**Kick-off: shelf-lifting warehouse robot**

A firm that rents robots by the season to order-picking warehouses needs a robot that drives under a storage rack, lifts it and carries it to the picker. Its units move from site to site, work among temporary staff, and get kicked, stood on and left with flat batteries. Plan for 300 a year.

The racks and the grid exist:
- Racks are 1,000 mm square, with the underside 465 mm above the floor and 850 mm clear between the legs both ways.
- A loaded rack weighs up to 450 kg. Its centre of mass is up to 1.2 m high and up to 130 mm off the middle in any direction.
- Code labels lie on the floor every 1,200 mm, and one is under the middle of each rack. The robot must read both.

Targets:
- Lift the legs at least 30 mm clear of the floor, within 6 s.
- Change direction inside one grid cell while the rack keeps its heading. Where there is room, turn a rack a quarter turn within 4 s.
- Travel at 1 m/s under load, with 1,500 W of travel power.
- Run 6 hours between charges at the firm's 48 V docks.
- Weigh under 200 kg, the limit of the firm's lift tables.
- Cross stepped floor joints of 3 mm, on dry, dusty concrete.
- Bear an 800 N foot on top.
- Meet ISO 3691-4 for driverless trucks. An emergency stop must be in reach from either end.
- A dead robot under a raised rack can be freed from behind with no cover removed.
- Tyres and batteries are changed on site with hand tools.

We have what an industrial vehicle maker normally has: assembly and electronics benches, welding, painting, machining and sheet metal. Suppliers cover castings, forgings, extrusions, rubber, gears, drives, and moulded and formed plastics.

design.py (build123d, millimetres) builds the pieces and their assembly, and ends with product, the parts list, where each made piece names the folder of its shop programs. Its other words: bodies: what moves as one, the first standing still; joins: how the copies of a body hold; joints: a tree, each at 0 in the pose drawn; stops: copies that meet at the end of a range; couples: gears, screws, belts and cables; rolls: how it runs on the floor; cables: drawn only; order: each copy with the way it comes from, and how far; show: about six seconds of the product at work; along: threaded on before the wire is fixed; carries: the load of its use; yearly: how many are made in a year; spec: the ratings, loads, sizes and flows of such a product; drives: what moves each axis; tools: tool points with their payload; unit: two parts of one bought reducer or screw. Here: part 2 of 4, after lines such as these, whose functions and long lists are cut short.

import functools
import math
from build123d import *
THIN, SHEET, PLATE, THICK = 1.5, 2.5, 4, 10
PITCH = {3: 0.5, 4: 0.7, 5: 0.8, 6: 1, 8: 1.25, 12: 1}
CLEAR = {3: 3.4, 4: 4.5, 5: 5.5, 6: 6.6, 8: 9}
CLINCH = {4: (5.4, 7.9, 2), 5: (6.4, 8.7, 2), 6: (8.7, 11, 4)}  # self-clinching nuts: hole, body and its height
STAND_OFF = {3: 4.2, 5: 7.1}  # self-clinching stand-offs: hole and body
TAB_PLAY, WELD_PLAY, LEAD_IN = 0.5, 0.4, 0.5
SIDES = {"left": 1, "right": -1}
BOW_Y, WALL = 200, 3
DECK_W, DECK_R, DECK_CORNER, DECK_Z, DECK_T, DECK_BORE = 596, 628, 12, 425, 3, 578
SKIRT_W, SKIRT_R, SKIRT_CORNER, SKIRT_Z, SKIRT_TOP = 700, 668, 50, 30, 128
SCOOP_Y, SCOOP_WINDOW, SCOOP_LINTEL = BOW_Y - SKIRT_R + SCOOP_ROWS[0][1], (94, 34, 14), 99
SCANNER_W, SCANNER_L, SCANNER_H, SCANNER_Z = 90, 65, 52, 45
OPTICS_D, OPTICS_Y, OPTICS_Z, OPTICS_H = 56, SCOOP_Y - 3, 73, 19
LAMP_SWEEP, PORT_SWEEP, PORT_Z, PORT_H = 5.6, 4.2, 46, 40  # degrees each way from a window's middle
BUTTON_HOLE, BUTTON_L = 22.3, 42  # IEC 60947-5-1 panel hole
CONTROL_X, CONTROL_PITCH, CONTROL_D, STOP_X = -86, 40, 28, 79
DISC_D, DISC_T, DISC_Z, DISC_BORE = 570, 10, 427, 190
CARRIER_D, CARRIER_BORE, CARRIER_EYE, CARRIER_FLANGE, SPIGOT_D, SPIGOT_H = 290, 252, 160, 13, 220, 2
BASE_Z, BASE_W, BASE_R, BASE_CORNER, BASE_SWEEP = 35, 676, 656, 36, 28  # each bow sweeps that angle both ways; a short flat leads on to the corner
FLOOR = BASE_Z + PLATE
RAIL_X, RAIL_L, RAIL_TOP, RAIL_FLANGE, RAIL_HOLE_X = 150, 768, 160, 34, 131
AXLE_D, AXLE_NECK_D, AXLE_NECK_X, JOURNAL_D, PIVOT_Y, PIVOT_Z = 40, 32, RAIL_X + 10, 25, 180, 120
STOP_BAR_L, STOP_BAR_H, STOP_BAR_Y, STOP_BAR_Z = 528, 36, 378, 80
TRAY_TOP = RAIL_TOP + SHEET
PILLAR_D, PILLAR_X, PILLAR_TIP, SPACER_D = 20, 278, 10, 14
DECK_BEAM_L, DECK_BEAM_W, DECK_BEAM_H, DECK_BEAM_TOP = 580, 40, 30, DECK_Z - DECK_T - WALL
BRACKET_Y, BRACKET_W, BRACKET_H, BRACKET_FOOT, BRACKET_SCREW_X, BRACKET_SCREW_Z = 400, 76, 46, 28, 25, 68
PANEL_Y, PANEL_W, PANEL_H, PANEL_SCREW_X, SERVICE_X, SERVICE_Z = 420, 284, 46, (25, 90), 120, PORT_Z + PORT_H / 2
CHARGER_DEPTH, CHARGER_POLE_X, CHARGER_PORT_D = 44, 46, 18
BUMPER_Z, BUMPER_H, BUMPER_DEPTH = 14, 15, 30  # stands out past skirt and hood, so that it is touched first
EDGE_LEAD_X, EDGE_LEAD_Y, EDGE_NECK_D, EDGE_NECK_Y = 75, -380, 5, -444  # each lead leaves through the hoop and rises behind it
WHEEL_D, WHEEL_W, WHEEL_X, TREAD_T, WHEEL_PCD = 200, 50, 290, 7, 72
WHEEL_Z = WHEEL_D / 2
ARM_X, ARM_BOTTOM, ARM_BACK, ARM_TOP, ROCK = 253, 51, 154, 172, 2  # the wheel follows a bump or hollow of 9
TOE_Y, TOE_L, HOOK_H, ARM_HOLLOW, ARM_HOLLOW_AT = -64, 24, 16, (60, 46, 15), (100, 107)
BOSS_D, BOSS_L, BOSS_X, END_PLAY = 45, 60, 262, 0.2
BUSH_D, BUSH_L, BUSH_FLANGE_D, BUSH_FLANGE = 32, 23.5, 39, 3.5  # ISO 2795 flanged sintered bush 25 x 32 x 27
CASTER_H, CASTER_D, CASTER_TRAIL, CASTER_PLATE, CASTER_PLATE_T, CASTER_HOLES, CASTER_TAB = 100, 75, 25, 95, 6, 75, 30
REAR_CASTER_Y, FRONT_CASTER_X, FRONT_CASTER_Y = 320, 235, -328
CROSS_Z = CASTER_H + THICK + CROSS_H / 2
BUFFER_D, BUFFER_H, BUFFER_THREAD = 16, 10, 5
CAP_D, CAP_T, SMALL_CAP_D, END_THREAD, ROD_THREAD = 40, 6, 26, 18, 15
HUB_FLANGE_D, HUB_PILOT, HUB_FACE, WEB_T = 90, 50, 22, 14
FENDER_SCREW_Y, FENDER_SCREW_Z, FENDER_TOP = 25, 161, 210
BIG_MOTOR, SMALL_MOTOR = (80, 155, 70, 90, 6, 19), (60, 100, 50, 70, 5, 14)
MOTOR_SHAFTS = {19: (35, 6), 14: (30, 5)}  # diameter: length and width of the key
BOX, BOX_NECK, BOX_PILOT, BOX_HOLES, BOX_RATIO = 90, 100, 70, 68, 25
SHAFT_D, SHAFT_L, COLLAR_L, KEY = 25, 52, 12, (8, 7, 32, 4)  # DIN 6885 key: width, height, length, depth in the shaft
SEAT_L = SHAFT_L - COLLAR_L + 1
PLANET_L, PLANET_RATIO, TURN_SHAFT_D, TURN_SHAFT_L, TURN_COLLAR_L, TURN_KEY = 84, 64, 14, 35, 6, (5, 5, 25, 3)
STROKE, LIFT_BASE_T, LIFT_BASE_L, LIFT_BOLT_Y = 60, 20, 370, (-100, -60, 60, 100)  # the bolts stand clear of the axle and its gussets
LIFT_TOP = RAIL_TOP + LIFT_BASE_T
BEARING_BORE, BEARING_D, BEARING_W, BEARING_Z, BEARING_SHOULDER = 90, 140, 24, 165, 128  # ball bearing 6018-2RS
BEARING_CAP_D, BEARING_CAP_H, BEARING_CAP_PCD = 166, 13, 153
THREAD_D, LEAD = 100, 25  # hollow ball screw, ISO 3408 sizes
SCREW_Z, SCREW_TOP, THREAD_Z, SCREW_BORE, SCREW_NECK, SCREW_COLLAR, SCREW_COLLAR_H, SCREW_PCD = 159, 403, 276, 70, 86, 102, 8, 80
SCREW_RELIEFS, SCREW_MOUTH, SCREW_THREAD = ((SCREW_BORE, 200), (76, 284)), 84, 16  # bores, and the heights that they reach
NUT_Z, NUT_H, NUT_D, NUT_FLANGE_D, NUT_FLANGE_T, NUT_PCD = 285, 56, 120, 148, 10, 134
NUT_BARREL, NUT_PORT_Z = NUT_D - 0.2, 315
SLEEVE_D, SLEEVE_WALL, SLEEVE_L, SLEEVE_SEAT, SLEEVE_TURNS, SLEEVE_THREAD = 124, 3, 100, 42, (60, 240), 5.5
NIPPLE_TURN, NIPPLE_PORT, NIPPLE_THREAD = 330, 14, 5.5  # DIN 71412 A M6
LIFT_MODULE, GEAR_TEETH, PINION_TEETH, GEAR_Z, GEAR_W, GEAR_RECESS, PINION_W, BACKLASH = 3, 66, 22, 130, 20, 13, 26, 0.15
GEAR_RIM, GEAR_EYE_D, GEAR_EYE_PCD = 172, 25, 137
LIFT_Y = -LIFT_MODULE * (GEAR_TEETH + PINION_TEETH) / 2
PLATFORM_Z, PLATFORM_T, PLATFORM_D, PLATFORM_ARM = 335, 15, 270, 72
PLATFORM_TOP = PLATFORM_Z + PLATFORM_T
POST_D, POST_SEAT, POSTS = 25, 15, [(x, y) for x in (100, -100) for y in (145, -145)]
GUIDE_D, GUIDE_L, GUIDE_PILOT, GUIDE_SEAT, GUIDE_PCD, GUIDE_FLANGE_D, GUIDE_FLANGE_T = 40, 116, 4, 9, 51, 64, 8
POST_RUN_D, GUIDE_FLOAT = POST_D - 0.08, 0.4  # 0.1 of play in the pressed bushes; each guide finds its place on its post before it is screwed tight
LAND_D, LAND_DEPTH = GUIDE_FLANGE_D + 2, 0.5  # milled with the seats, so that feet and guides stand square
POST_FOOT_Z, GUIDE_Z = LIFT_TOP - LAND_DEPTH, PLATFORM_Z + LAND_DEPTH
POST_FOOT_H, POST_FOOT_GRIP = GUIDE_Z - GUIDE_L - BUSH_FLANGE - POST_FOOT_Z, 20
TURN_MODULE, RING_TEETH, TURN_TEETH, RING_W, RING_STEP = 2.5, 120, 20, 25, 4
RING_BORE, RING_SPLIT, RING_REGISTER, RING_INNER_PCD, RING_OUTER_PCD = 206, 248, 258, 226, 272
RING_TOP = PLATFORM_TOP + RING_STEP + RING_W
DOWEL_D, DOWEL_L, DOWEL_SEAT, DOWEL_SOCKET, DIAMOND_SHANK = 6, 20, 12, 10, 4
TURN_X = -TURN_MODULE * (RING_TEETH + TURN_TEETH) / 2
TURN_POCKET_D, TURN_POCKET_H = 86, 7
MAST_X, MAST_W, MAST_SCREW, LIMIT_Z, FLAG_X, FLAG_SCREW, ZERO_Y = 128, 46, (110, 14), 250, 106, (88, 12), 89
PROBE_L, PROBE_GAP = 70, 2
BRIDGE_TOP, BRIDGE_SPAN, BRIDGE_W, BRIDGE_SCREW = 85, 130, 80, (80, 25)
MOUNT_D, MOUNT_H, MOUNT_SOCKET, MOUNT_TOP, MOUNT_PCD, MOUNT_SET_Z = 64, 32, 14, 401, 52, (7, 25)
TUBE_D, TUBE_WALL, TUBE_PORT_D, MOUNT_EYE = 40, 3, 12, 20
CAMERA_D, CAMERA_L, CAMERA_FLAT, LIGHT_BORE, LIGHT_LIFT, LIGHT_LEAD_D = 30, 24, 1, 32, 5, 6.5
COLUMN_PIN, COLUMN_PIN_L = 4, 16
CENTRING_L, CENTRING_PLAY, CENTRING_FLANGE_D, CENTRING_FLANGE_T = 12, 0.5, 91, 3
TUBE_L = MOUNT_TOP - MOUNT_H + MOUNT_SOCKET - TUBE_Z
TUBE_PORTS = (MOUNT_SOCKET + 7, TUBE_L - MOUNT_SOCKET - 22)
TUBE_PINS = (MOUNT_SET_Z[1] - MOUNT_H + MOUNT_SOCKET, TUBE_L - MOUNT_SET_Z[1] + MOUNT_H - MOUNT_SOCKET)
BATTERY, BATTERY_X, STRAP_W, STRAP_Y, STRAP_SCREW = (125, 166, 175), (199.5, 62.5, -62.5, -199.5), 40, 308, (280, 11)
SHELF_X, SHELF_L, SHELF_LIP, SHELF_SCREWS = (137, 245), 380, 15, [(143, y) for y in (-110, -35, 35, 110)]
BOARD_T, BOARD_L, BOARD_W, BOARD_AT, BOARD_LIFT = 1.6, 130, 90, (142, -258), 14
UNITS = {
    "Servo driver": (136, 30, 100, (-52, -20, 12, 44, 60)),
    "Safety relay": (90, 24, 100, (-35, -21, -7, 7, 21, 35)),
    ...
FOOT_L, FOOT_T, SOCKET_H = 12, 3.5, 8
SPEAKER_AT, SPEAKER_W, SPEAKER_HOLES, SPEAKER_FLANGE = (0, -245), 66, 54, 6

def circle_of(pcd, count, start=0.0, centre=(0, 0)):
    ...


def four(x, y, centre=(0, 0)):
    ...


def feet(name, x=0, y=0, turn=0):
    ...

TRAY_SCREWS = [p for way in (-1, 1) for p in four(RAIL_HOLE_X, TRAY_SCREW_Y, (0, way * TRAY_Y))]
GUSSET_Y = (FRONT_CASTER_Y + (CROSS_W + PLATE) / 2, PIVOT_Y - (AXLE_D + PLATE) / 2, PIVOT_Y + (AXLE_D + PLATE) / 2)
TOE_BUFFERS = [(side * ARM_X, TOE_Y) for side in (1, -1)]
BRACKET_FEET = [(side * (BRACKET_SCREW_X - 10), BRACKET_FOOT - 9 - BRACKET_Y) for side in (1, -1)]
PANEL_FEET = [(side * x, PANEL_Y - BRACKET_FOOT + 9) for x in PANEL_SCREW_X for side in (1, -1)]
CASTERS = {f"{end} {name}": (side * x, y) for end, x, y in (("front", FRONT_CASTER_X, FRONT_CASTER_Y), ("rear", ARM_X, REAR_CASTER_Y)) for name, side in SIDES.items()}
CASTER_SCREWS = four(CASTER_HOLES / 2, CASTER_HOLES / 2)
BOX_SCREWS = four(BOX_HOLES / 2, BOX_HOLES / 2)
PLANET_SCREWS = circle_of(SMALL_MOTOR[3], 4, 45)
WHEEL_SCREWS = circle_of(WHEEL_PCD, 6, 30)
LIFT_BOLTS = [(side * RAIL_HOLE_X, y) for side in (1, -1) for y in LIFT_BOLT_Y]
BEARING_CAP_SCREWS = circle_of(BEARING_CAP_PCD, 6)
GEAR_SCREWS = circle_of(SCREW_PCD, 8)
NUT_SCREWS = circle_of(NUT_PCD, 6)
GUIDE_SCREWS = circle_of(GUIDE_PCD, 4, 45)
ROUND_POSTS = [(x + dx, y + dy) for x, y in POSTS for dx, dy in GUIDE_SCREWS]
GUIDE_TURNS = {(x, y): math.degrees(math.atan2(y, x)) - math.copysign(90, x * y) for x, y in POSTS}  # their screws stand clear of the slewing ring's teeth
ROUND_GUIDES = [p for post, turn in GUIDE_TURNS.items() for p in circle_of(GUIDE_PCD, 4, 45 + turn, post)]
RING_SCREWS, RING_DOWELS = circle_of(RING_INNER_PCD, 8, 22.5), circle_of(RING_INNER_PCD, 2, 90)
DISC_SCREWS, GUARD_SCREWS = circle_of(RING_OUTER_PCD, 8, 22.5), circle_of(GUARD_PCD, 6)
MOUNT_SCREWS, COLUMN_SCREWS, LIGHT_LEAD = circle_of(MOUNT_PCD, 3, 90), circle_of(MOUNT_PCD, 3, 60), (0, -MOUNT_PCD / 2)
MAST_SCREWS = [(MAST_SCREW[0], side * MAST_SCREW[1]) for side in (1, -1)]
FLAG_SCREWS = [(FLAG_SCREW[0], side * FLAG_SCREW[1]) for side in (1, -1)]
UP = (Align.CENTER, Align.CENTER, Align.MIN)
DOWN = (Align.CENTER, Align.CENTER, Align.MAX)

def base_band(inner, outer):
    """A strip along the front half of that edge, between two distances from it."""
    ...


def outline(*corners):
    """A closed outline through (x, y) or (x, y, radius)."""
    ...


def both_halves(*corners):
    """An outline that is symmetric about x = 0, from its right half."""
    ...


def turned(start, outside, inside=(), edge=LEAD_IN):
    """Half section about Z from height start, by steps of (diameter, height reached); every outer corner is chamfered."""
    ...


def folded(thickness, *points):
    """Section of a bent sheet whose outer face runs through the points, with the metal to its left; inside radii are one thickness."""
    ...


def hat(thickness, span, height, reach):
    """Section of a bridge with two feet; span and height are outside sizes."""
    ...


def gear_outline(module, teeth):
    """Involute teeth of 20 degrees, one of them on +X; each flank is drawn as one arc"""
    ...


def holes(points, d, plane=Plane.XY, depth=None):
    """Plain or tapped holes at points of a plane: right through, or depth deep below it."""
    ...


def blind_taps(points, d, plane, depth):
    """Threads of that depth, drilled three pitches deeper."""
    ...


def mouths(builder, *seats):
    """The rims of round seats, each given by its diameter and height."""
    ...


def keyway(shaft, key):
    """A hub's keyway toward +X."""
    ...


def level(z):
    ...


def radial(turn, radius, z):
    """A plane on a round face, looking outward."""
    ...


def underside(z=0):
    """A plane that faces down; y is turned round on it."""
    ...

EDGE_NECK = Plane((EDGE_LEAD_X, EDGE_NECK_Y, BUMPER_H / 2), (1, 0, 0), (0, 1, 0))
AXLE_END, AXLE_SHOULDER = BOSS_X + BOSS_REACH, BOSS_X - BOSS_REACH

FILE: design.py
PILLAR_L, SPACER_L = DECK_Z - DECK_T - TRAY_TOP, SKIRT_TOP - WALL - FLOOR
PILLAR_SECTION, SPACER_SECTION = turned(0, [(PILLAR_D, DECK_BEAM_TOP - SHEET - TRAY_TOP), (PILLAR_TIP, PILLAR_L)]), turned(0, [(SPACER_D, SPACER_L)])


def tapped_rod(section, length, thread, depth):
    with BuildPart() as rod:
        revolve(section)
        for end in (level(length), underside()):
            blind_taps([(0, 0)], thread, end, depth)
    return rod.part


def make_pillar():
    """Its tip locates the beam and the hood, and the deck is screwed down on it."""
    return tapped_rod(PILLAR_SECTION, PILLAR_L, 5, ROD_THREAD)


def make_skirt_spacer():
    return tapped_rod(SPACER_SECTION, SPACER_L, 5, ROD_THREAD)


def end_wall(width, height, feet_at):
    """An angle on the base plate, its face toward -Y; the slots set the height of what it holds."""
    with BuildPart() as wall:
        extrude(Plane.YZ * folded(SHEET, (0, height), (0, 0), (BRACKET_FOOT, 0)), amount=width / 2, both=True)
        holes(feet_at, CLEAR[4])
        with BuildSketch(Plane.XZ):
            with Locations(*[(side * BRACKET_SCREW_X, BRACKET_SCREW_Z - FLOOR) for side in (1, -1)]):
                SlotCenterToCenter(4, CLEAR[5], rotation=90)
        extrude(amount=-SHEET, mode=Mode.SUBTRACT)
    return wall.part


def make_end_bracket():
    """Holds the scanner."""
    return end_wall(BRACKET_W, BRACKET_H, [(x, BRACKET_Y + y) for x, y in BRACKET_FEET])


def make_service_panel():
    """Holds the charging plate, the service socket and the brakes' handle, all in reach from astern under a rack"""
    wall = end_wall(PANEL_W, PANEL_H, [(x, PANEL_Y - y) for x, y in PANEL_FEET])
    with BuildPart() as panel:
        add(wall)
        holes([(side * SERVICE_X, SERVICE_Z - FLOOR) for side in (1, -1)], BUTTON_HOLE, Plane.XZ)
        holes([(side * CHARGER_POLE_X, SERVICE_Z - FLOOR) for side in (1, -1)], CHARGER_PORT_D, Plane.XZ)
    return panel.part


# Running gear

def pad_tab(x):
    """Corners of the tab that stands in a caster pad, in the order of rising x."""
    top = CASTER_H + THICK
    return [(x - CASTER_TAB / 2, top), (x - CASTER_TAB / 2, CASTER_H + 2), (x + CASTER_TAB / 2, CASTER_H + 2), (x + CASTER_TAB / 2, top)]


def make_rocker_arm():
    """Lies flat: X is the robot's y, and Y its height. Its toe meets a buffer when the wheel is down, and the hook at its tail the stop bar when it is up."""
    pad, tail, neck, nose = CASTER_H + THICK, REAR_CASTER_Y + CASTER_PLATE / 2 - 6, PIVOT_Y + BOSS_D / 2, -BOX / 2 - 5
    rise, end = lambda y: abs(PIVOT_Y - y) * math.tan(math.radians(ROCK)), STOP_BAR_Y + THICK / 2
    toe, hook = round(FLOOR + BUFFER_H + rise(TOE_Y - BUFFER_D / 2), 1), round(STOP_BAR_Z + STOP_BAR_H + rise(end), 1)
    with BuildPart() as arm:
        with BuildSketch():
            add(outline((TOE_Y - TOE_L / 2, toe, 2), (TOE_Y + TOE_L / 2, toe, 4), (nose + 6, ARM_BOTTOM, 4), (BOX, ARM_BOTTOM, 30), (neck, PIVOT_Z - 36, 15),
                        (REAR_CASTER_Y - CASTER_PLATE / 2 - 4, pad, 2), *pad_tab(REAR_CASTER_Y), (tail, pad), (tail, hook, 5), (end, hook), (end, hook + HOOK_H, 6),
                        (neck, ARM_BACK, 40), (BOX, ARM_BACK, 25), (-nose, ARM_TOP, 12), (nose, ARM_TOP, 12), (nose, WHEEL_Z, 12), (TOE_Y - TOE_L / 2, toe + TOE_L, 8)))
            with Locations(ARM_HOLLOW_AT):  # lightening window
                RectangleRounded(*ARM_HOLLOW, mode=Mode.SUBTRACT)
        extrude(amount=THICK)
        holes([(0, WHEEL_Z)], BOX_PILOT)
        holes([(x, y + WHEEL_Z) for x, y in BOX_SCREWS], CLEAR[8])
        holes([(PIVOT_Y, PIVOT_Z)], BOSS_D + WELD_PLAY)
        holes([(side * FENDER_SCREW_Y, FENDER_SCREW_Z) for side in (1, -1)], 5)
    return arm.part


def boss_section(bore):
    mouth, half = BUSH_D / 2 + 1, BOSS_L / 2
    end = [(BOSS_D / 2, half - 1), (BOSS_D / 2 - 1, half), (mouth, half), (bore / 2, half - mouth + bore / 2)]
    return Plane.XZ * outline(*end, *[(r, -z) for r, z in reversed(end)])


def make_pivot_boss():
    with BuildPart() as boss:
        revolve(boss_section(BUSH_D))
    return boss.part


def make_caster_pad():
    """Its slot takes the tab of a rocker arm, or a plug weld to the cross member."""
    with BuildPart() as pad:
        with BuildSketch():
            RectangleRounded(CASTER_PLATE, CASTER_PLATE, 8)
            Rectangle(CASTER_TAB + TAB_PLAY, THICK + TAB_PLAY, mode=Mode.SUBTRACT)
        extrude(amount=THICK)
        holes(CASTER_SCREWS, 8)
    return pad.part


def cap_section(d, t, screw):
    sink = 1.12 * screw
    return Plane.XZ * outline((CLEAR[screw] / 2, 0), (d / 2 - LEAD_IN, 0), (d / 2, LEAD_IN), (d / 2, t - LEAD_IN), (d / 2 - LEAD_IN, t), (sink, t), (CLEAR[screw] / 2, t - sink + CLEAR[screw] / 2))


CAP_SECTION, SMALL_CAP_SECTION = cap_section(CAP_D, CAP_T, 8), cap_section(SMALL_CAP_D, PLATE, 5)


def make_end_cap():
    with BuildPart() as cap:
        revolve(CAP_SECTION)
    return cap.part


def make_pinion_cap():
    with BuildPart() as cap:
        revolve(SMALL_CAP_SECTION)
    return cap.part


HUB_SECTION = turned(0, [(44, HUB_FACE - 12), (HUB_FLANGE_D, HUB_FACE), (HUB_PILOT - 0.04, SEAT_L)], [(SHAFT_D, SEAT_L)])


def make_hub():
    with BuildPart() as hub:
        revolve(HUB_SECTION)
        keyway(SHAFT_D, KEY)
        holes(WHEEL_SCREWS, 6)
    return hub.part


RIM_D = WHEEL_D - 2 * TREAD_T
WEB_Z = ARM_X - THICK / 2 + COLLAR_L + HUB_FACE - WHEEL_X
WHEEL_SECTION = turned(-WHEEL_W / 2, [(RIM_D, WHEEL_W / 2)], [(RIM_D - 20, WEB_Z), (HUB_PILOT, WEB_Z + WEB_T), (RIM_D - 20, WHEEL_W / 2)], edge=1)


def make_wheel():
    with BuildPart() as wheel:
        revolve(WHEEL_SECTION)
        holes(WHEEL_SCREWS, CLEAR[6])
    return wheel.part


def make_tread():
    half = WHEEL_W / 2 - 1
    with BuildPart() as tread:
        revolve(Plane.XZ * outline((RIM_D / 2, -half), (WHEEL_D / 2, -half, 3), (WHEEL_D / 2, half, 3), (RIM_D / 2, half)))
    return tread.part


def make_wheel_guard():
    """A roof over the wheel with two sloping ends, on a flange that is screwed to the rocker arm; X points outboard."""
    reach, ridge, slope, drop = WHEEL_X + WHEEL_W / 2 + 2 - ARM_X - THICK / 2, 46, 40, 42
    eave = (ridge + drop / math.tan(math.radians(slope)), FENDER_TOP - drop)
    with BuildPart() as guard:
        with BuildSketch(Plane.YZ.offset(4 * THIN)):
            add(folded(THIN, eave, (ridge, FENDER_TOP), (-ridge, FENDER_TOP), (-eave[0], eave[1])))
        extrude(amount=reach - 4 * THIN)
        extrude(Plane.XZ * folded(THIN, (4 * THIN, FENDER_TOP), (0, FENDER_TOP), (0, FENDER_SCREW_Z - 9)), amount=ridge - 6, both=True)
        holes([(side * FENDER_SCREW_Y, FENDER_SCREW_Z) for side in (1, -1)], CLEAR[5], Plane.YZ)
    return guard.part


# Lift

def make_lift_base():
    with BuildPart() as base:
        with BuildSketch():
            RectangleRounded(2 * RAIL_X, LIFT_BASE_L, 12)
            with Locations((TURN_X, 0)):  # room for the turning motor
                RectangleRounded(76, 76, 10, mode=Mode.SUBTRACT)
            with Locations((0, 138)):  # the gear is greased through it
                RectangleRounded(120, 56, 15, mode=Mode.SUBTRACT)
        extrude(amount=LIFT_BASE_T)
        top = level(LIFT_BASE_T)
        holes([(0, 0)], BEARING_SHOULDER)
        holes([(0, 0)], BEARING_D, top, LIFT_TOP - BEARING_Z)
        holes([(0, LIFT_Y)], BOX_PILOT)
        holes(POSTS, LAND_D, top, LAND_DEPTH)
        holes(POSTS, POST_D + 0.02, top, POST_SEAT)
        chamfer(mouths(base, (BEARING_D, LIFT_BASE_T), (BOX_PILOT, LIFT_BASE_T), (POST_D + 0.02, LIFT_BASE_T - LAND_DEPTH)), LEAD_IN)
        holes(POSTS + [(x, y + LIFT_Y) for x, y in BOX_SCREWS], CLEAR[8])
        holes(LIFT_BOLTS, CLEAR[6])
        holes(BEARING_CAP_SCREWS + MAST_SCREWS + SHELF_SCREWS + ROUND_POSTS, 5)
    return base.part


BEARING_TOP = BEARING_Z + BEARING_W
BEARING_CAP_SECTION = turned(0, [(BEARING_CAP_D, BEARING_CAP_H)], [(BEARING_D + 0.1, BEARING_TOP - LIFT_TOP), (BEARING_SHOULDER, BEARING_TOP - LIFT_TOP + 1.5), (SCREW_COLLAR + 1, BEARING_CAP_H)])


def make_bearing_cap():
    with BuildPart() as cap:
        revolve(BEARING_CAP_SECTION)
        holes(BEARING_CAP_SCREWS, CLEAR[5])
    return cap.part


SCREW_L = SCREW_TOP - SCREW_Z
SCREW_SECTION = turned(0, [(BEARING_BORE + 0.02, BEARING_TOP - SCREW_Z), (SCREW_COLLAR, BEARING_TOP - SCREW_Z + SCREW_COLLAR_H), (SCREW_NECK, THREAD_Z - SCREW_Z), (THREAD_D, SCREW_L)],
                       [*((d, z - SCREW_Z) for d, z in SCREW_RELIEFS), (SCREW_MOUTH, SCREW_L)], edge=1)


def make_lift_screw():
    """The spindle of the bought ball screw, with its bearing seat and tapped foot. Tracks and balls are not drawn"""
    with BuildPart() as screw:
        revolve(SCREW_SECTION)
        blind_taps(GEAR_SCREWS, 5, underside(), SCREW_THREAD)
    return screw.part


NUT_FACE = PLATFORM_Z - NUT_Z
NUT_SECTION = turned(0, [(NUT_BARREL, NUT_FACE - NUT_FLANGE_T), (NUT_FLANGE_D, NUT_FACE), (NUT_D - 0.1, NUT_H)], [(THREAD_D + 0.2, NUT_H)], edge=1)
SLEEVE_TOP = PLATFORM_Z - NUT_FLANGE_T
NUT_PORTS = {turn: radial(turn, NUT_BARREL / 2, NUT_PORT_Z - NUT_Z) for turn in (NIPPLE_TURN, *SLEEVE_TURNS)}


def make_lift_nut():
    with BuildPart() as nut:
        revolve(NUT_SECTION)
        holes(NUT_SCREWS, 6)
        holes([(0, 0)], 6, NUT_PORTS[NIPPLE_TURN], NIPPLE_THREAD + 1.5)
        holes([(0, 0)], 6 - PITCH[6], NUT_PORTS[NIPPLE_TURN], NUT_D / 4)
        for turn in SLEEVE_TURNS:
            blind_taps([(0, 0)], 4, NUT_PORTS[turn], SLEEVE_THREAD)
    return nut.part


SLEEVE_SECTION = turned(-SLEEVE_L, [(SLEEVE_D, 0)], [(SLEEVE_D - 2 * SLEEVE_WALL, -SLEEVE_SEAT), (NUT_D, 0)])
SLEEVE_PORTS = {turn: radial(turn, SLEEVE_D / 2, NUT_PORT_Z - SLEEVE_TOP) for turn in NUT_PORTS}


def make_dust_sleeve():
    """Hangs from the nut, and covers the greased ball track when the lift is up."""
    with BuildPart() as sleeve:
        revolve(SLEEVE_SECTION)
        for turn, port in SLEEVE_PORTS.items():
            holes([(0, 0)], NIPPLE_PORT if turn == NIPPLE_TURN else CLEAR[4], port, SLEEVE_WALL)
    return sleeve.part


def tip_d(module, teeth):
    return module * (teeth + 2)


GEAR_H = BEARING_Z - GEAR_Z
GEAR_REGISTER, GEAR_REGISTER_Z = BEARING_BORE + 0.1, SCREW_Z - GEAR_Z  # takes the ball screw's journal
PINION_SECTION = turned(0, [(44, SEAT_L - PINION_W), (tip_d(LIFT_MODULE, PINION_TEETH), SEAT_L)], [(SHAFT_D, SEAT_L)])
TURN_PINION_H = RING_TOP - PLATFORM_Z - TURN_POCKET_H - TURN_COLLAR_L
TURN_PINION_SECTION = turned(0, [(30, TURN_PINION_H - RING_W), (tip_d(TURN_MODULE, TURN_TEETH), TURN_PINION_H)], [(TURN_SHAFT_D, TURN_PINION_H)])


def gear_section(register=GEAR_REGISTER):
    return turned(0, [(tip_d(LIFT_MODULE, GEAR_TEETH), GEAR_W), (SCREW_COLLAR, GEAR_H)], [(GEAR_RIM, GEAR_RECESS), (SCREW_BORE, GEAR_REGISTER_Z), (register, GEAR_H)])


def toothed(section, module, teeth):
    with BuildPart() as wheel:
        revolve(section)
        with BuildSketch():
            Circle(tip_d(module, teeth))
            add(gear_outline(module, teeth), mode=Mode.SUBTRACT)
        extrude(amount=section.bounding_box().max.Z, mode=Mode.SUBTRACT)
    return wheel.part


def make_lift_gear():
    with BuildPart() as gear:
        add(toothed(gear_section(), LIFT_MODULE, GEAR_TEETH))
        holes(GEAR_SCREWS, CLEAR[5])
        holes(circle_of(GEAR_EYE_PCD, 8, 22.5), GEAR_EYE_D)  # lightening holes
    return gear.part


def make_lift_pinion():
    with BuildPart() as pinion:
        add(toothed(PINION_SECTION, LIFT_MODULE, PINION_TEETH))
        keyway(SHAFT_D, KEY)
    return pinion.part


def make_turn_pinion():
    with BuildPart() as pinion:
        add(toothed(TURN_PINION_SECTION, TURN_MODULE, TURN_TEETH))
        keyway(TURN_SHAFT_D, TURN_KEY)
    return pinion.part


POST_L = PLATFORM_TOP + STROKE - LIFT_TOP + POST_SEAT
POST_SECTION = turned(0, [(POST_D, POST_L)], edge=1)
POST_RUN_Z = POST_SEAT - LAND_DEPTH + POST_FOOT_H - 2


def make_post():
    """Keeps its full size in the seat and the foot, and is ground down where the bushes run."""
    skin = Plane.XZ * outline((POST_RUN_D / 2, POST_RUN_Z), (POST_D, POST_RUN_Z), (POST_D, POST_L), (POST_RUN_D / 2, POST_L))
    return tapped_rod(POST_SECTION - skin, POST_L, 8, END_THREAD)


POST_FOOT_SECTION = turned(0, [(GUIDE_FLANGE_D, GUIDE_FLANGE_T), (GUIDE_D, POST_FOOT_H)], [(POST_D + 4, POST_FOOT_H - POST_FOOT_GRIP), (POST_D + 0.04, POST_FOOT_H)])
GUIDE_SECTION = turned(-GUIDE_L, [(GUIDE_D, -GUIDE_FLANGE_T), (GUIDE_FLANGE_D, 0), (GUIDE_D - GUIDE_FLOAT, GUIDE_PILOT)], [(BUSH_D, GUIDE_PILOT)])


def make_post_foot():
    """Braces a post against the rack's sway; its top is the lift's lower stop."""
    with BuildPart() as foot:
        revolve(POST_FOOT_SECTION)
        holes(GUIDE_SCREWS, CLEAR[5])
    return foot.part


def make_guide_bush():
    """Holds a sintered bush at each end, far apart for the rack's tilting moment; the room between them is filled with grease."""
    with BuildPart() as bush:
        revolve(GUIDE_SECTION)
        holes(GUIDE_SCREWS, 5)
        holes([(0, 0)], 6, radial(0, GUIDE_D / 2, -GUIDE_L / 2), GUIDE_D / 2)
    return bush.part


def make_platform():
    with BuildPart() as platform:
        with BuildSketch() as sketch:
            Circle(PLATFORM_D / 2)
            for end in (*POSTS, (TURN_X, 0)):
                SlotCenterPoint((end[0] / 2, end[1] / 2), end, PLATFORM_ARM if end[1] else TURN_POCKET_D + 10)
            fillet([v for v in sketch.vertices() if abs(math.hypot(v.X, v.Y) - PLATFORM_D / 2) < 0.01 and abs(v.Y) > 1], 12)
        extrude(amount=PLATFORM_T)
        holes([(0, 0)], NUT_D)
        holes([(TURN_X, 0)], SMALL_MOTOR[2])
        holes([(TURN_X, 0)], TURN_POCKET_D, underside(), TURN_POCKET_H)
        holes(POSTS, LAND_D, underside(), LAND_DEPTH)
        holes(POSTS, GUIDE_D, underside(), GUIDE_SEAT)
        chamfer(mouths(platform, (NUT_D, 0), (TURN_POCKET_D, 0), (GUIDE_D, LAND_DEPTH)), LEAD_IN)
        holes(POSTS, POST_D + 3)
        holes(NUT_SCREWS, CLEAR[6])
        holes([(x + TURN_X, y) for x, y in PLANET_SCREWS] + ROUND_GUIDES, CLEAR[5])
        holes(FLAG_SCREWS, 5)
        holes(RING_SCREWS, 8)
        holes(RING_DOWELS[:1], DOWEL_D - 0.02)
        holes(RING_DOWELS[1:], DIAMOND_SHANK - 0.02)
        holes([(0, ZERO_Y)], 12)
    return platform.part

def make_switch_mast():
    height = LIMIT_Z + STROKE + 14 - LIFT_TOP
    with BuildPart() as mast:
        extrude(Plane.XZ * folded(SHEET, (MAST_SCREW[0] - 10, 0), (MAST_X, 0), (MAST_X, height)), amount=MAST_W / 2, both=True)
        holes(MAST_SCREWS, CLEAR[5])
        holes([(0, LIMIT_Z + rise - LIFT_TOP) for rise in (0, STROKE)], 12.5, Plane.YZ)
    return mast.part


def make_switch_flag():
    """Hangs under the platform; its paddle faces the lower switch when down and the upper one when up."""
    paddle = LIMIT_Z - PLATFORM_Z
    with BuildPart() as flag:
        extrude(Plane.XZ * folded(SHEET, (FLAG_X, paddle - 7), (FLAG_X, 0), (FLAG_SCREW[0] - 9, 0)), amount=MAST_W / 2, both=True)
        with BuildSketch(Plane.YZ.offset(FLAG_X)):
            add(both_halves((14, paddle + 7, 3), (14, -13, 3)))
        extrude(amount=-SHEET, mode=Mode.SUBTRACT)
        holes(FLAG_SCREWS, CLEAR[5])
    return flag.part


# Camera column

def make_camera_bridge():
    with BuildPart() as bridge:
        extrude(Plane.XZ * hat(SHEET, BRIDGE_SPAN, BRIDGE_TOP - FLOOR, BRIDGE_SCREW[0] + 9), amount=BRIDGE_W / 2, both=True)
        holes([(0, 0)], CAMERA_D + 0.5)
        holes(four(*BRIDGE_SCREW) + COLUMN_SCREWS, CLEAR[4])
        holes([(x, -y) for x, y in MOUNT_SCREWS], CLEAR[3])
        holes([(LIGHT_LEAD[0], -LIGHT_LEAD[1])], LIGHT_LEAD_D)
    return bridge.part


MOUNT_SECTION = turned(-MOUNT_H, [(MOUNT_D, 0)], [(TUBE_D + 0.2, MOUNT_SOCKET - MOUNT_H), (MOUNT_EYE, -MOUNT_SOCKET), (CAMERA_D + 0.1, 0)])


def make_camera_mount():
    with BuildPart() as mount:
        revolve(MOUNT_SECTION)
        blind_taps(MOUNT_SCREWS, 3, Plane.XY, 9)
        blind_taps(COLUMN_SCREWS, 4, Plane.XY, 10)
        holes([LIGHT_LEAD], LIGHT_LEAD_D)
        holes([(0, -z) for z in MOUNT_SET_Z], 5, Plane.YZ.offset(MOUNT_D / 2), MOUNT_D / 2)
        holes([(0, 0)], COLUMN_PIN - 0.02, radial(180, MOUNT_D / 2, -MOUNT_SET_Z[1]), MOUNT_D / 2)
    return mount.part


def make_camera_tube():
    """A pin at each end clocks the upper camera to the lower one."""
    with BuildPart() as tube:
        Cylinder(TUBE_D / 2, TUBE_L, align=UP)
        holes([(0, 0)], TUBE_D - 2 * TUBE_WALL)
        holes([(0, z) for z in TUBE_PORTS], TUBE_PORT_D, Plane.XZ)
        for z in TUBE_PINS:
            holes([(0, 0)], COLUMN_PIN + 0.02, radial(180, TUBE_D / 2, z), TUBE_D / 2)
    return tube.part


CENTRING_SECTION = turned(-CENTRING_L, [(SCREW_MOUTH + 0.1, 0), (CENTRING_FLANGE_D, CENTRING_FLANGE_T)], [(MOUNT_D + CENTRING_PLAY, CENTRING_FLANGE_T)], edge=1)


def make_centring_ring():
    """Turns with the lift screw, and keeps the head of the column on its axis."""
    with BuildPart() as ring:
        revolve(CENTRING_SECTION)
    return ring.part


def make_light_ring():
    with BuildPart() as board:
        Cylinder(MOUNT_D / 2, BOARD_T, align=UP)
        holes([(0, 0)], LIGHT_BORE)
        holes(MOUNT_SCREWS, 3.2)
    return board.part


# Bought parts

@functools.cache
def make_screw(standard, d, length):
    """ISO 4762 cap, ISO 7380 button, ISO 10642 countersunk, ISO 4026 set and pan-head tapping screws."""
    r, tip = d / 2, 0.1 * d
    head_r = {"ISO4762": {3: 2.75, 4: 3.5, 5: 4.25, 6: 5, 8: 6.5}.get(d), "ISO7380": 0.95 * d, "TAPPING": 0.95 * d}.get(standard)
    head = {"ISO4762": lambda: [(r, 0), (head_r, 0), (head_r, d - tip), (head_r - tip, d)],
            "ISO7380": lambda: [(r, 0), (head_r, 0), (head_r, 0.08 * d), (0.78 * d, 0.33 * d), (0.42 * d, 0.55 * d)],
            "TAPPING": lambda: [(r, 0), (head_r, 0), (head_r, 0.45 * d), (0.6 * d, 0.8 * d)],
            "ISO10642": lambda: [(r, -0.62 * d), (1.12 * d, 0)],
            "ISO4026": lambda: [(r, 0)]}[standard]()
    top = head[-1][1]
    with BuildPart() as screw:
        revolve(Plane.XZ * outline((0, -length), (r - tip, -length), (r, tip - length), *head, (0, top)))
        with BuildSketch(level(top)):
            RegularPolygon((0.38 if standard == "ISO4762" else 0.27) * d, 6, major_radius=False)
        extrude(amount=-0.4 * d, mode=Mode.SUBTRACT)
    return screw.part


def make_round(start, outside, inside=(), edge=0.3):
    with BuildPart() as part:
        revolve(turned(start, outside, inside, edge))
    return part.part


def make_clinch_nut(d):
    shank, body, height = CLINCH[d]
    return make_round(-0.9, [(shank, 0), (body, height)], [(d, height)], edge=0.05)


def make_stand_off(d, height):
    return make_round(0, [(STAND_OFF[d], height)], [(d, height)], edge=0.05)


def make_buffer():
    with BuildPart() as buffer:
        revolve(turned(0, [(BUFFER_D, BUFFER_H)]))
        holes([(0, 0)], 4, underside(), BUFFER_THREAD)
    return buffer.part


def make_nut(d, flats, height):
    with BuildPart() as nut:
        with BuildSketch():
            RegularPolygon(flats / 2, 6, major_radius=False)
            Circle(d / 2, mode=Mode.SUBTRACT)
        extrude(amount=height)
    return nut.part


def make_bush():
    """Its bore closes by 0.04 when it is pressed in."""
    return make_round(-BUSH_L, [(BUSH_D + 0.06, 0), (BUSH_FLANGE_D, BUSH_FLANGE)], [(JOURNAL_D + 0.06, BUSH_FLANGE)], LEAD_IN)


def make_diamond_pin():
    """Its head bears only toward +X and -X, so that it clocks the ring whatever its distance from the round dowel. The ring keeps it on its shoulder."""
    with BuildPart() as pin:
        revolve(turned(DOWEL_SEAT / 2, [(DIAMOND_SHANK, DOWEL_SEAT), (DOWEL_D, DOWEL_SEAT + DOWEL_SOCKET - 0.5)], edge=0.4))
        with BuildSketch(level(DOWEL_SEAT)):
            Circle(DOWEL_D)
            add(both_halves((0.3, -2.4), (DOWEL_D / 2, -0.7), (DOWEL_D / 2, 0.7), (0.3, 2.4)), mode=Mode.SUBTRACT)
        extrude(amount=DOWEL_L, mode=Mode.SUBTRACT)
    return pin.part


def make_grease_nipple():
    with BuildPart() as nipple:
        revolve(turned(-NIPPLE_THREAD, [(6, 0), (4.5, 6), (6.5, 10)], edge=0.6))
        with BuildSketch():
            RegularPolygon(3.5, 6, major_radius=False)
        extrude(amount=3)
    return nipple.part


def make_camera():
    """The set screw bears on a flat, which clocks the picture."""
    with BuildPart() as camera:
        revolve(turned(0, [(CAMERA_D, CAMERA_L), (14, CAMERA_L + 8)], edge=0.3))
        with Locations((CAMERA_D / 2, 0, MOUNT_SOCKET - MOUNT_SET_Z[0])):
            Box(2 * CAMERA_FLAT, CAMERA_D, 6, mode=Mode.SUBTRACT)
    return camera.part


def make_key(key):
    with BuildPart() as part:
        with BuildSketch(Plane.YZ):
            SlotOverall(key[2], key[0], rotation=90)
        extrude(amount=key[1])
    return part.part


def around(start, steps, gap=0.1):
    """The room that a housing leaves round a stepped shaft."""
    with BuildPart() as room:
        for (d, z), below in zip(steps, [start, *(z for _, z in steps)]):
            with Locations((0, 0, below - gap)):
                Cylinder(d / 2 + gap / 2, z - below + 2 * gap, align=UP)
    return room.part


def rotor_steps(size):
    flange, length, *_, shaft = size
    return 12 - length, [(shaft - 4, -0.62 * length), (flange / 2, -18), (shaft, MOTOR_SHAFTS[shaft][0])]


def make_rotor(size):
    length, key = MOTOR_SHAFTS[size[5]]
    with BuildPart() as rotor:
        revolve(turned(*rotor_steps(size)))
        with Locations((0, 0, 7)):
            Box(size[5] / 2 + key / 2 - 0.5, key, length - 9, align=(Align.MIN, Align.CENTER, Align.MIN))
    return rotor.part


def motor_sockets(size):
    """Heights of the power socket and of the encoder socket."""
    return 48 - size[1], 14 - size[1]


def make_motor(size):
    flange, length, pilot, pcd, screw, _ = size
    with BuildPart() as motor:
        with BuildSketch():
            RectangleRounded(flange, flange, 5)
        extrude(amount=28 - length)
        with BuildSketch(level(-10)):  # room for the screws' heads behind the flange
            with Locations(*circle_of(pcd + 6, 4, 45)):
                Circle(1.5 * screw + 1)
        extrude(amount=-length, mode=Mode.SUBTRACT)
        with BuildSketch(level(-16)):  # cooling grooves
            with PolarLocations(flange / 2, 4):
                with GridLocations(1, flange / 9, 1, 4):
                    Rectangle(3, 3)
        extrude(amount=-0.35 * length, mode=Mode.SUBTRACT)
        Cylinder(0.41 * flange, length, align=DOWN)
        Cylinder(pilot / 2 - 0.02, 3, align=UP)
        with Locations(*[(flange / 2, 0, z) for z in motor_sockets(size)]):
            Box(24, 20, 18)
        if size == BIG_MOTOR:  # housing of the brake's release lever, with the seat for a pull cable
            with Locations((-flange / 2, 0, motor_sockets(size)[1])):
                Box(12, 20, 18, align=(Align.MIN, Align.CENTER, Align.CENTER))
        holes(circle_of(pcd, 4, 45), CLEAR[screw])
        add(around(*rotor_steps(size)), mode=Mode.SUBTRACT)
    return motor.part


BOX_OUTPUT = (-70, [(30, -34), (60, -22), (35, COLLAR_L), (SHAFT_D - 0.02, SHAFT_L)])
BOX_INPUT = (-BOX_NECK + 16.5, [(16, -38), (34, -4)])
PLANET_OUTPUT = (-38, [(44, -16), (20, TURN_COLLAR_L), (TURN_SHAFT_D - 0.02, TURN_SHAFT_L)])
PLANET_INPUT = (-PLANET_L + 33, [(12, -34), (28, -4)])
BOX_MOTOR_FACE = Location(Plane((0, -BOX_NECK, -BOX / 2), (0, 0, 1), (0, -1, 0)))
PLANET_MOTOR_FACE = underside(-PLANET_L).location


def motor_seat(size, face, steps):
    """Pilot recess, tapped holes and the input's room in a gearbox's motor flange."""
    holes([(0, 0)], size[2], Plane(face), 3.5)
    holes(circle_of(size[3], 4, 45), size[4], Plane(face), 14)
    add(face * around(*steps), mode=Mode.SUBTRACT)
    holes([(0, 0)], size[5] + 6, Plane(face), 5)


def make_gearbox():
    with BuildPart() as case:
        Box(BOX, BOX, BOX, align=DOWN)
        chamfer(case.edges().filter_by(Axis.Z), 4)
        Cylinder(BOX_PILOT / 2 - 0.02, 5, align=UP)
        with Locations(BOX_MOTOR_FACE):
            Cylinder(38, BOX_NECK - BOX / 2, align=DOWN)
            Box(BIG_MOTOR[0], BIG_MOTOR[0], 16, align=DOWN)
        motor_seat(BIG_MOTOR, BOX_MOTOR_FACE, BOX_INPUT)
        holes(BOX_SCREWS, 8, Plane.XY, 18)
        add(around(*BOX_OUTPUT), mode=Mode.SUBTRACT)
    return case.part


def make_planet_gearbox():
    flange = SMALL_MOTOR[0] + 2
    with BuildPart() as case:
        Cylinder(SMALL_MOTOR[0] / 2, PLANET_L, align=DOWN)
        for z in (0, 15 - PLANET_L):
            with BuildSketch(level(z)):
                RectangleRounded(flange, flange, 5)
            extrude(amount=-15)
        Cylinder(SMALL_MOTOR[2] / 2 - 0.02, 3, align=UP)
        motor_seat(SMALL_MOTOR, PLANET_MOTOR_FACE, PLANET_INPUT)
        holes(PLANET_SCREWS, 5, Plane.XY, 14)
        add(around(*PLANET_OUTPUT), mode=Mode.SUBTRACT)
    return case.part


def key_place(shaft, length, key):
    return Pos(shaft / 2 - key[3], 0, length - 4 - key[2] / 2)


def make_output(steps, shaft, key, thread):
    length = steps[1][-1][1]
    with BuildPart() as output:
        revolve(turned(*steps))
        add(key_place(shaft, length, key) * make_key(key), mode=Mode.SUBTRACT)
        holes([(0, 0)], thread, level(length), 2.5 * thread)
        holes([(0, 0)], 13, underside(steps[0]), 6)
    return output.part


def make_input(steps, size):
    length, key = MOTOR_SHAFTS[size[5]]
    with BuildPart() as coupling:
        revolve(turned(*steps))
        holes([(0, 0)], size[5], Plane.XY, length + 1)
        Box(size[5] / 2 + key / 2 - 0.2, key + 0.04, length + 1, align=(Align.MIN, Align.CENTER, Align.MAX), mode=Mode.SUBTRACT)
    return coupling.part


def race(bore, outside, z0, z1, split_d, ball_z, outer):
    r = split_d / 2 + (0.05 if outer else -0.05)
    far = (outside if outer else bore) / 2
    way = -LEAD_IN if outer else LEAD_IN
    return Plane.XZ * outline((far + way, z0), (r, z0), (r, ball_z - 4), (r + 3, ball_z), (r, ball_z + 4), (r, z1), (far + way, z1), (far, z1 - LEAD_IN), (far, z0 + LEAD_IN))


def make_bearing_ring(outer):
    with BuildPart() as ring:
        revolve(race(BEARING_BORE, BEARING_D, 0, BEARING_W, (BEARING_BORE + BEARING_D) / 2, BEARING_W / 2, outer))
    return ring.part


def make_inner_race():
    with BuildPart() as ring:
        revolve(race(RING_BORE, 0, 0, RING_W, RING_SPLIT, (RING_W + RING_STEP) / 2, False))
        holes(RING_SCREWS, CLEAR[8])
        holes(RING_SCREWS, 14, level(RING_W), 9)
        holes(RING_DOWELS, DOWEL_D + 0.02, underside(), DOWEL_SOCKET)
    return ring.part


def make_geared_race():
    top = RING_STEP + RING_W
    with BuildPart() as ring:
        revolve(race(0, tip_d(TURN_MODULE, RING_TEETH) + 4, RING_STEP, top, RING_SPLIT, top / 2, True))
        extrude(gear_outline(TURN_MODULE, RING_TEETH), amount=top + 1, mode=Mode.INTERSECT)
        holes([(0, 0)], RING_REGISTER, level(top), 3)
        holes(DISC_SCREWS, 8)
    return ring.part


KING_PIN = (-20, [(40, -17), (24, -12)])
CASTER_AXLE = Plane((0, CASTER_TRAIL, CASTER_D / 2 - CASTER_H), (0, 1, 0), (1, 0, 0))


def make_caster_plate():
    with BuildPart() as plate:
        with BuildSketch():
            RectangleRounded(CASTER_PLATE, CASTER_PLATE, 8)
        extrude(amount=-CASTER_PLATE_T)
        Cylinder(32, 13, align=DOWN)
        revolve(turned(*KING_PIN))
        holes(CASTER_SCREWS, CLEAR[8])
    return plate.part


def make_caster_fork():
    axle_z = CASTER_D / 2 - CASTER_H
    with BuildPart() as fork:
        with Locations((0, 0, -13.1)):
            Cylinder(35, 9, align=DOWN)
        for x in (27, -31):
            extrude(Plane.YZ.offset(x) * outline((-15, -18), (CASTER_TRAIL - 8, axle_z - 13, 9), (CASTER_TRAIL + 18, axle_z - 13, 9), (15, -18)), amount=4, dir=(1, 0, 0))
        add(around(*KING_PIN), mode=Mode.SUBTRACT)
        holes([(0, 0)], 12.1, CASTER_AXLE)
    return fork.part


def make_caster_wheels():
    with BuildPart() as wheels:
        revolve(turned(-31, [(12, -26.8), (30, -26), (CASTER_D, -2), (30, 2), (CASTER_D, 26), (30, 26.8), (12, 31)], edge=3))
    return wheels.part


def make_unit(name):
    length, width, height, sockets = UNITS[name]
    with BuildPart() as unit:
        Box(length, width, height, align=UP)
        chamfer(unit.faces().sort_by(Axis.Z)[-1].edges(), 1.5)
        if name in ("Servo driver", "Converter", "Computer"):  # cooling fins
            with Locations(*[(x, side * width / 2, 6) for x in range(12 - length // 2, length // 2 - 8, 8) for side in (1, -1)]):
                Box(4, 8, height, align=UP, mode=Mode.SUBTRACT)
        Box(length + 2 * FOOT_L, min(width, 30), FOOT_T, align=UP)
        with Locations(*[(x, 0, height) for x in sockets]):
            Box(11, 16, SOCKET_H, align=UP)
        holes(feet(name), CLEAR[4])
        if name == "Radio":
            with Locations(*[(x, 0, height) for x in (-24, 24)]):
                Cylinder(5, 130, align=UP)
    return unit.part


TERMINAL = (40, 62, 10)


def make_battery():
    with BuildPart() as battery:
        Box(*BATTERY, align=UP)
        fillet(battery.edges().filter_by(Axis.Z), 5)
        chamfer(battery.faces().sort_by(Axis.Z)[-1].edges(), 2)
        with Locations(*[(side * TERMINAL[0], TERMINAL[1], BATTERY[2]) for side in (1, -1)]):
            Cylinder(8, TERMINAL[2], align=UP)
    return battery.part


def bracket_taps():
    holes([(side * BRACKET_SCREW_X, 0) for side in (1, -1)], 5, Plane((0, 0, BRACKET_SCREW_Z), (1, 0, 0), (0, 1, 0)), 12)


def make_scanner():
    """Its back is at y = 0. The optics turn in a round waist whose axis lies before the scoop's wall, so that they see half a circle."""
    r = SCANNER_W / 2
    with BuildPart() as scanner:
        with Locations((0, r - SCANNER_L, SCANNER_Z)):
            Cylinder(r, SCANNER_H, align=UP)
        chamfer(scanner.edges().sort_by(Axis.Z)[0], 9)
        with Locations((0, 0, SCANNER_Z)):
            Box(SCANNER_W, SCANNER_L / 2, SCANNER_H, align=(Align.CENTER, Align.MAX, Align.MIN))
            Box(SCANNER_W, r, SCANNER_H, align=(Align.CENTER, Align.MIN, Align.MIN), mode=Mode.SUBTRACT)
        with BuildSketch(level(OPTICS_Z)):
            with Locations((0, SCOOP_Y + WALL + BRACKET_Y)):
                Rectangle(SCANNER_W, SCANNER_L, align=(Align.CENTER, Align.MAX))
            with Locations((0, OPTICS_Y + BRACKET_Y)):
                Circle(OPTICS_D / 2, mode=Mode.SUBTRACT)
        extrude(amount=OPTICS_H, mode=Mode.SUBTRACT)
        bracket_taps()
    return scanner.part


def make_charging_plate():
    """Two contact bars between guide cheeks, just inside the skirt's face."""
    with BuildPart() as plate:
        with Locations((0, 0, PORT_Z + 2)):
            Box(108, CHARGER_DEPTH, PORT_H - 4, align=(Align.CENTER, Align.MAX, Align.MIN))
        with Locations((0, -CHARGER_DEPTH, SERVICE_Z)):
            Box(96, 16, PORT_H - 12, mode=Mode.SUBTRACT)
            with Locations((-24, 6, 0), (24, 6, 0)):
                Box(38, 8, 16)
        bracket_taps()
    return plate.part


def make_bumper_tube():
    """A rubber switching edge, stuck round the hoop; the moulded neck of each lead passes through the hoop. Its hollow and contact strips are not drawn"""
    edge = base_band(0, BUMPER_DEPTH)
    with BuildPart() as tube:
        for turn in (Rot(), Rot(0, 0, 180)):
            extrude(turn * edge, amount=BUMPER_H, dir=(0, 0, 1))
            with BuildSketch(Plane(turn * EDGE_NECK.location)):
                Circle(EDGE_NECK_D / 2)
            extrude(amount=-PLATE - BUMPER_DEPTH)
    return tube.part


def make_speaker():
    with BuildPart() as speaker:
        with BuildSketch():
            RectangleRounded(SPEAKER_W, SPEAKER_W, 6)
        extrude(amount=SPEAKER_FLANGE)
        revolve(Plane.XZ * outline((0, 0), (30, 0), (30, SPEAKER_FLANGE), (18, 20), (18, 32), (0, 32)))
        Cone(26, 8, 14, align=UP, mode=Mode.SUBTRACT)
        holes(four(SPEAKER_HOLES / 2, SPEAKER_HOLES / 2), CLEAR[4])
    return speaker.part


def make_stop_button():
    with BuildPart() as button:
        revolve(Plane.XZ * outline((0, -BUTTON_L), (11, -BUTTON_L), (11, 0), (15, 0), (15, 6), (10, 6), (10, 13), (20, 13), (20, 24, 8), (0, 24)))
    return button.part


def make_push_button():
    with BuildPart() as button:
        revolve(turned(-BUTTON_L, [(22, 0), (CONTROL_D, 6), (21, 9)], edge=0.6))
    return button.part


def make_release_switch():
    with BuildPart() as switch:
        revolve(turned(-BUTTON_L, [(22, 0), (CONTROL_D, 6), (19, 10)], edge=0.6))
        with Locations((0, 0, 10)):  # keyhole
            Box(2, 9, 16, mode=Mode.SUBTRACT)
    return switch.part


def make_brake_handle():
    with BuildPart() as handle:
        revolve(turned(-BUTTON_L, [(22, 0), (30, 4), (9, 22)], edge=0.3))
        with Locations((0, 0, 23)):
            Cylinder(5, 40, rotation=(0, 90, 0))
    return handle.part


def make_isolator_knob():
    with BuildPart() as knob:
        revolve(turned(-16, [(22, 0), (44, 6)]))
        with Locations((0, 0, 6)):
            Box(10, 40, 16, align=UP)
    return knob.part


def make_isolator():
    """The switch behind the wall, with its ring nut."""
    with BuildPart() as block:
        Cylinder(15, 10, align=DOWN)
        with Locations((0, 0, -10)):
            Box(56, 44, 40, align=DOWN)
        holes([(0, 0)], 22, Plane.XY, 16)
    return block.part


# Where each copy stands, and the body that carries it

PLACES = {}


def place(name, body, *spots):
    PLACES.setdefault(name, []).extend((body, at) for at in spots)


def on(face, points):
    """Places at points of a plane or location, their Z along its Z."""
    at = face.location if isinstance(face, Plane) else face
    return [at * Pos(*p) for p in points]


def facing(origin, z_dir, x_dir):
    return Location(Plane(origin, x_dir, z_dir))


FLIP = Rot(180, 0, 0)


def hanging(z, points):
    """Screws that are driven upward into a face at that height."""
    return [Pos(x, y, z) * FLIP for x, y in points]


def capped(body, *ends):
    place("End cap", body, *ends)
    place("Cap screw", body, *[at * Pos(0, 0, CAP_T) for at in ends])


def bushed(body, middle):
    place("Pivot boss", body, middle)
    place("Bush", body, *[middle * turn * Pos(0, 0, BOSS_L / 2) for turn in (Rot(), FLIP)])


def gearmotor(face, body, output, rotor, clock):
    """A right-angle gearmotor on its output face; clock turns the motor's sockets. Gives the places of the keyed seat and of the motor."""
    motor, shaft = face * BOX_MOTOR_FACE * FLIP * Rot(0, 0, clock), face * Rot(0, 0, 90)
    place("Gearbox", body, face)
    place("Gearbox input", rotor, motor * FLIP)
    place("Gearbox output", output, shaft)
    place("Key", output, shaft * key_place(SHAFT_D, SHAFT_L, KEY))
    place("Servo motor", body, motor)
    place("Servo rotor", rotor, motor)
    place("Motor screw", body, *on(motor * Pos(0, 0, -10) * FLIP, circle_of(BIG_MOTOR[3], 4, 45)))
    capped(output, shaft * Pos(0, 0, COLLAR_L + SEAT_L))
    return shaft * Pos(0, 0, COLLAR_L), motor


place("Base plate", "chassis", Pos(0, 0, BASE_Z))
place("Rail", "chassis", *[Pos(side * RAIL_X, 0, FLOOR) * Rot(0, 0, side * 90) for side in (1, -1)])
place("Cross member", "chassis", Pos(0, FRONT_CASTER_Y, CROSS_Z))
place("Axle", "chassis", Pos(0, PIVOT_Y, PIVOT_Z) * Rot(0, 90, 0))
place("Gusset", "chassis", *[facing((side * (RAIL_X - PLATE), y - side * PLATE / 2, FLOOR), (0, side, 0), (-side, 0, 0)) for side in (1, -1) for y in GUSSET_Y])
place("Stop bar", "chassis", Pos(0, STOP_BAR_Y, STOP_BAR_Z))
place("Buffer", "chassis", *on(level(FLOOR), TOE_BUFFERS))
place("Buffer screw", "chassis", *hanging(BASE_Z, TOE_BUFFERS))
place("Rail nut", "chassis", *hanging(RAIL_TOP - PLATE, sorted(LIFT_BOLTS + TRAY_SCREWS, reverse=True)))

MOTORS = {}
for name, side in SIDES.items():
    rocker, wheel, out = f"{name} rocker", f"{name} wheel", (side, 0, 0)
    face = facing((side * (ARM_X - THICK / 2), 0, WHEEL_Z), out, (0, 0, -side))
    seat, MOTORS[name] = gearmotor(face, rocker, wheel, f"{name} rotor", 0)
    middle = seat * Pos(0, 0, HUB_FACE - WEB_Z)
    place("Rocker arm", rocker, Plane.YZ.offset(side * ARM_X - THICK / 2).location)
    bushed(rocker, facing((side * BOSS_X, PIVOT_Y, PIVOT_Z), out, (0, 1, 0)))
    capped("chassis", facing((side * AXLE_END, PIVOT_Y, PIVOT_Z), out, (0, 1, 0)))
    place("Gearbox screw", rocker, *on(face * Pos(0, 0, THICK), BOX_SCREWS))
    place("Hub", wheel, seat)
    place("Wheel", wheel, middle)
    place("Tread", wheel, middle)
    place("Wheel screw", wheel, *on(seat * Pos(0, 0, HUB_FACE + WEB_T), WHEEL_SCREWS))
    place("Wheel guard", rocker, Pos(side * (ARM_X + THICK / 2), 0, 0) * Rot(0, 0, 90 - 90 * side))
    place("Wheel guard screw", rocker, *[facing((side * (ARM_X + THICK / 2 + THIN), y, FENDER_SCREW_Z), out, (0, 1, 0)) for y in (FENDER_SCREW_Y, -FENDER_SCREW_Y)])

CASTER_ON = {name: "chassis" if name.startswith("front") else f"{name.split()[1]} rocker" for name in CASTERS}
for name, (x, y) in CASTERS.items():
    top, body = Pos(x, y, CASTER_H), CASTER_ON[name]
    plate = top * Rot(0, 0, 0 if body == "chassis" else 90)
    place("Caster pad", body, plate)
    place("Caster plate", body, plate)
    place("Caster screw", body, *on(plate * Pos(0, 0, -CASTER_PLATE_T) * FLIP, CASTER_SCREWS))
    place("Caster fork", f"{name} fork", top)
    place("Caster wheels", f"{name} roller", top * CASTER_AXLE.location)

place("Lift base", "chassis", Pos(0, 0, RAIL_TOP))
place("Lift base screw", "chassis", *on(level(LIFT_TOP), LIFT_BOLTS))
place("Bearing outer ring", "chassis", Pos(0, 0, BEARING_Z))
place("Bearing inner ring", "lift screw", Pos(0, 0, BEARING_Z))
place("Bearing cap", "chassis", Pos(0, 0, LIFT_TOP))
place("Bearing cap screw", "chassis", *on(level(LIFT_TOP + BEARING_CAP_H), BEARING_CAP_SCREWS))
place("Lift screw", "lift screw", Pos(0, 0, SCREW_Z))
place("Centring ring", "lift screw", Pos(0, 0, SCREW_TOP))
place("Lift gear", "lift screw", Pos(0, 0, GEAR_Z))
place("Gear screw", "lift screw", *hanging(GEAR_Z + GEAR_RECESS, GEAR_SCREWS))
seat, MOTORS["lift"] = gearmotor(facing((0, LIFT_Y, LIFT_TOP), (0, 0, -1), (-1, 0, 0)), "chassis", "lift pinion", "lift rotor", 180)
place("Lift pinion", "lift pinion", seat)
place("Lift gearbox screw", "chassis", *hanging(RAIL_TOP, [(x, y + LIFT_Y) for x, y in BOX_SCREWS]))
place("Post", "chassis", *on(level(LIFT_TOP - POST_SEAT), POSTS))
place("Post screw", "chassis", *hanging(RAIL_TOP, POSTS))
place("Post foot", "chassis", *on(level(POST_FOOT_Z), POSTS))
place("Foot screw", "chassis", *on(level(POST_FOOT_Z + GUIDE_FLANGE_T), ROUND_POSTS))
capped("chassis", *on(level(PLATFORM_TOP + STROKE), POSTS))
place("Switch mast", "chassis", Pos(0, 0, LIFT_TOP))
place("Mast screw", "chassis", *on(level(LIFT_TOP + SHEET), MAST_SCREWS))
for rise in (0, STROKE):
    place("Proximity switch", "chassis", facing((FLAG_X + PROBE_GAP, 0, LIMIT_Z + rise), (-1, 0, 0), (0, 1, 0)))
    place("Lock nut", "chassis", *[facing((x, 0, LIMIT_Z + rise), (way, 0, 0), (0, 1, 0)) for x, way in ((MAST_X, 1), (MAST_X - SHEET, -1))])

place("Lift nut", "platform", Pos(0, 0, NUT_Z))
place("Platform", "platform", Pos(0, 0, PLATFORM_Z))
place("Nut screw", "platform", *on(level(PLATFORM_TOP), NUT_SCREWS))
for (x, y), turn in GUIDE_TURNS.items():
    guide = Pos(x, y, GUIDE_Z) * Rot(0, 0, turn)
    place("Guide bush", "platform", guide)
    place("Bush", "platform", guide * Pos(0, 0, GUIDE_PILOT), guide * Pos(0, 0, -GUIDE_L) * FLIP)
    place("Grease nipple", "platform", guide * radial(0, GUIDE_D / 2, -GUIDE_L / 2).location)
place("Grease nipple", "platform", radial(NIPPLE_TURN, NUT_BARREL / 2, NUT_PORT_Z).location)
place("Dust sleeve", "platform", Pos(0, 0, SLEEVE_TOP))
place("Sleeve screw", "platform", *[radial(turn, SLEEVE_D / 2, NUT_PORT_Z).location for turn in SLEEVE_TURNS])
place("Bushing screw", "platform", *on(level(PLATFORM_TOP), ROUND_GUIDES))
place("Switch flag", "platform", Pos(0, 0, PLATFORM_Z))
place("Flag screw", "platform", *hanging(PLATFORM_Z - SHEET, FLAG_SCREWS))
ZERO_Z = DISC_Z - CARRIER_FLANGE - 8 - PROBE_GAP
place("Proximity switch", "platform", Pos(0, ZERO_Y, ZERO_Z))
place("Lock nut", "platform", Pos(0, ZERO_Y, PLATFORM_TOP))
for name, spot in zip(("Dowel", "Diamond pin"), RING_DOWELS):
    place(name, "platform", Pos(*spot, PLATFORM_TOP - DOWEL_SEAT))
place("Inner race", "platform", Pos(0, 0, PLATFORM_TOP))
place("Race screw", "platform", *on(level(PLATFORM_TOP + RING_W - 9), RING_SCREWS))
face = Pos(TURN_X, 0, PLATFORM_Z + TURN_POCKET_H)
shaft, MOTORS["turn"] = face * Rot(0, 0, 180 / TURN_TEETH), face * Pos(0, 0, -PLANET_L) * Rot(0, 0, -90)
place("Turn gearbox", "platform", face)
place("Turn gearbox input", "turn rotor", MOTORS["turn"] * FLIP)
place("Turn gearbox output", "turn pinion", shaft)
place("Turn gearbox screw", "platform", *on(Pos(TURN_X, 0, PLATFORM_TOP), PLANET_SCREWS))
place("Turn motor", "platform", MOTORS["turn"])
place("Turn rotor", "turn rotor", MOTORS["turn"])
place("Turn motor screw", "platform", *on(MOTORS["turn"] * Pos(0, 0, -10) * FLIP, PLANET_SCREWS))
place("Turn key", "turn pinion", shaft * key_place(TURN_SHAFT_D, TURN_SHAFT_L, TURN_KEY))
place("Turn pinion", "turn pinion", shaft * Pos(0, 0, TURN_COLLAR_L))
place("Pinion cap", "turn pinion", Pos(TURN_X, 0, RING_TOP))
place("Pinion screw", "turn pinion", Pos(TURN_X, 0, RING_TOP + PLATE))

place("Geared race", "disc", Pos(0, 0, PLATFORM_TOP))
place("Carrier", "disc", Pos(0, 0, RING_TOP))
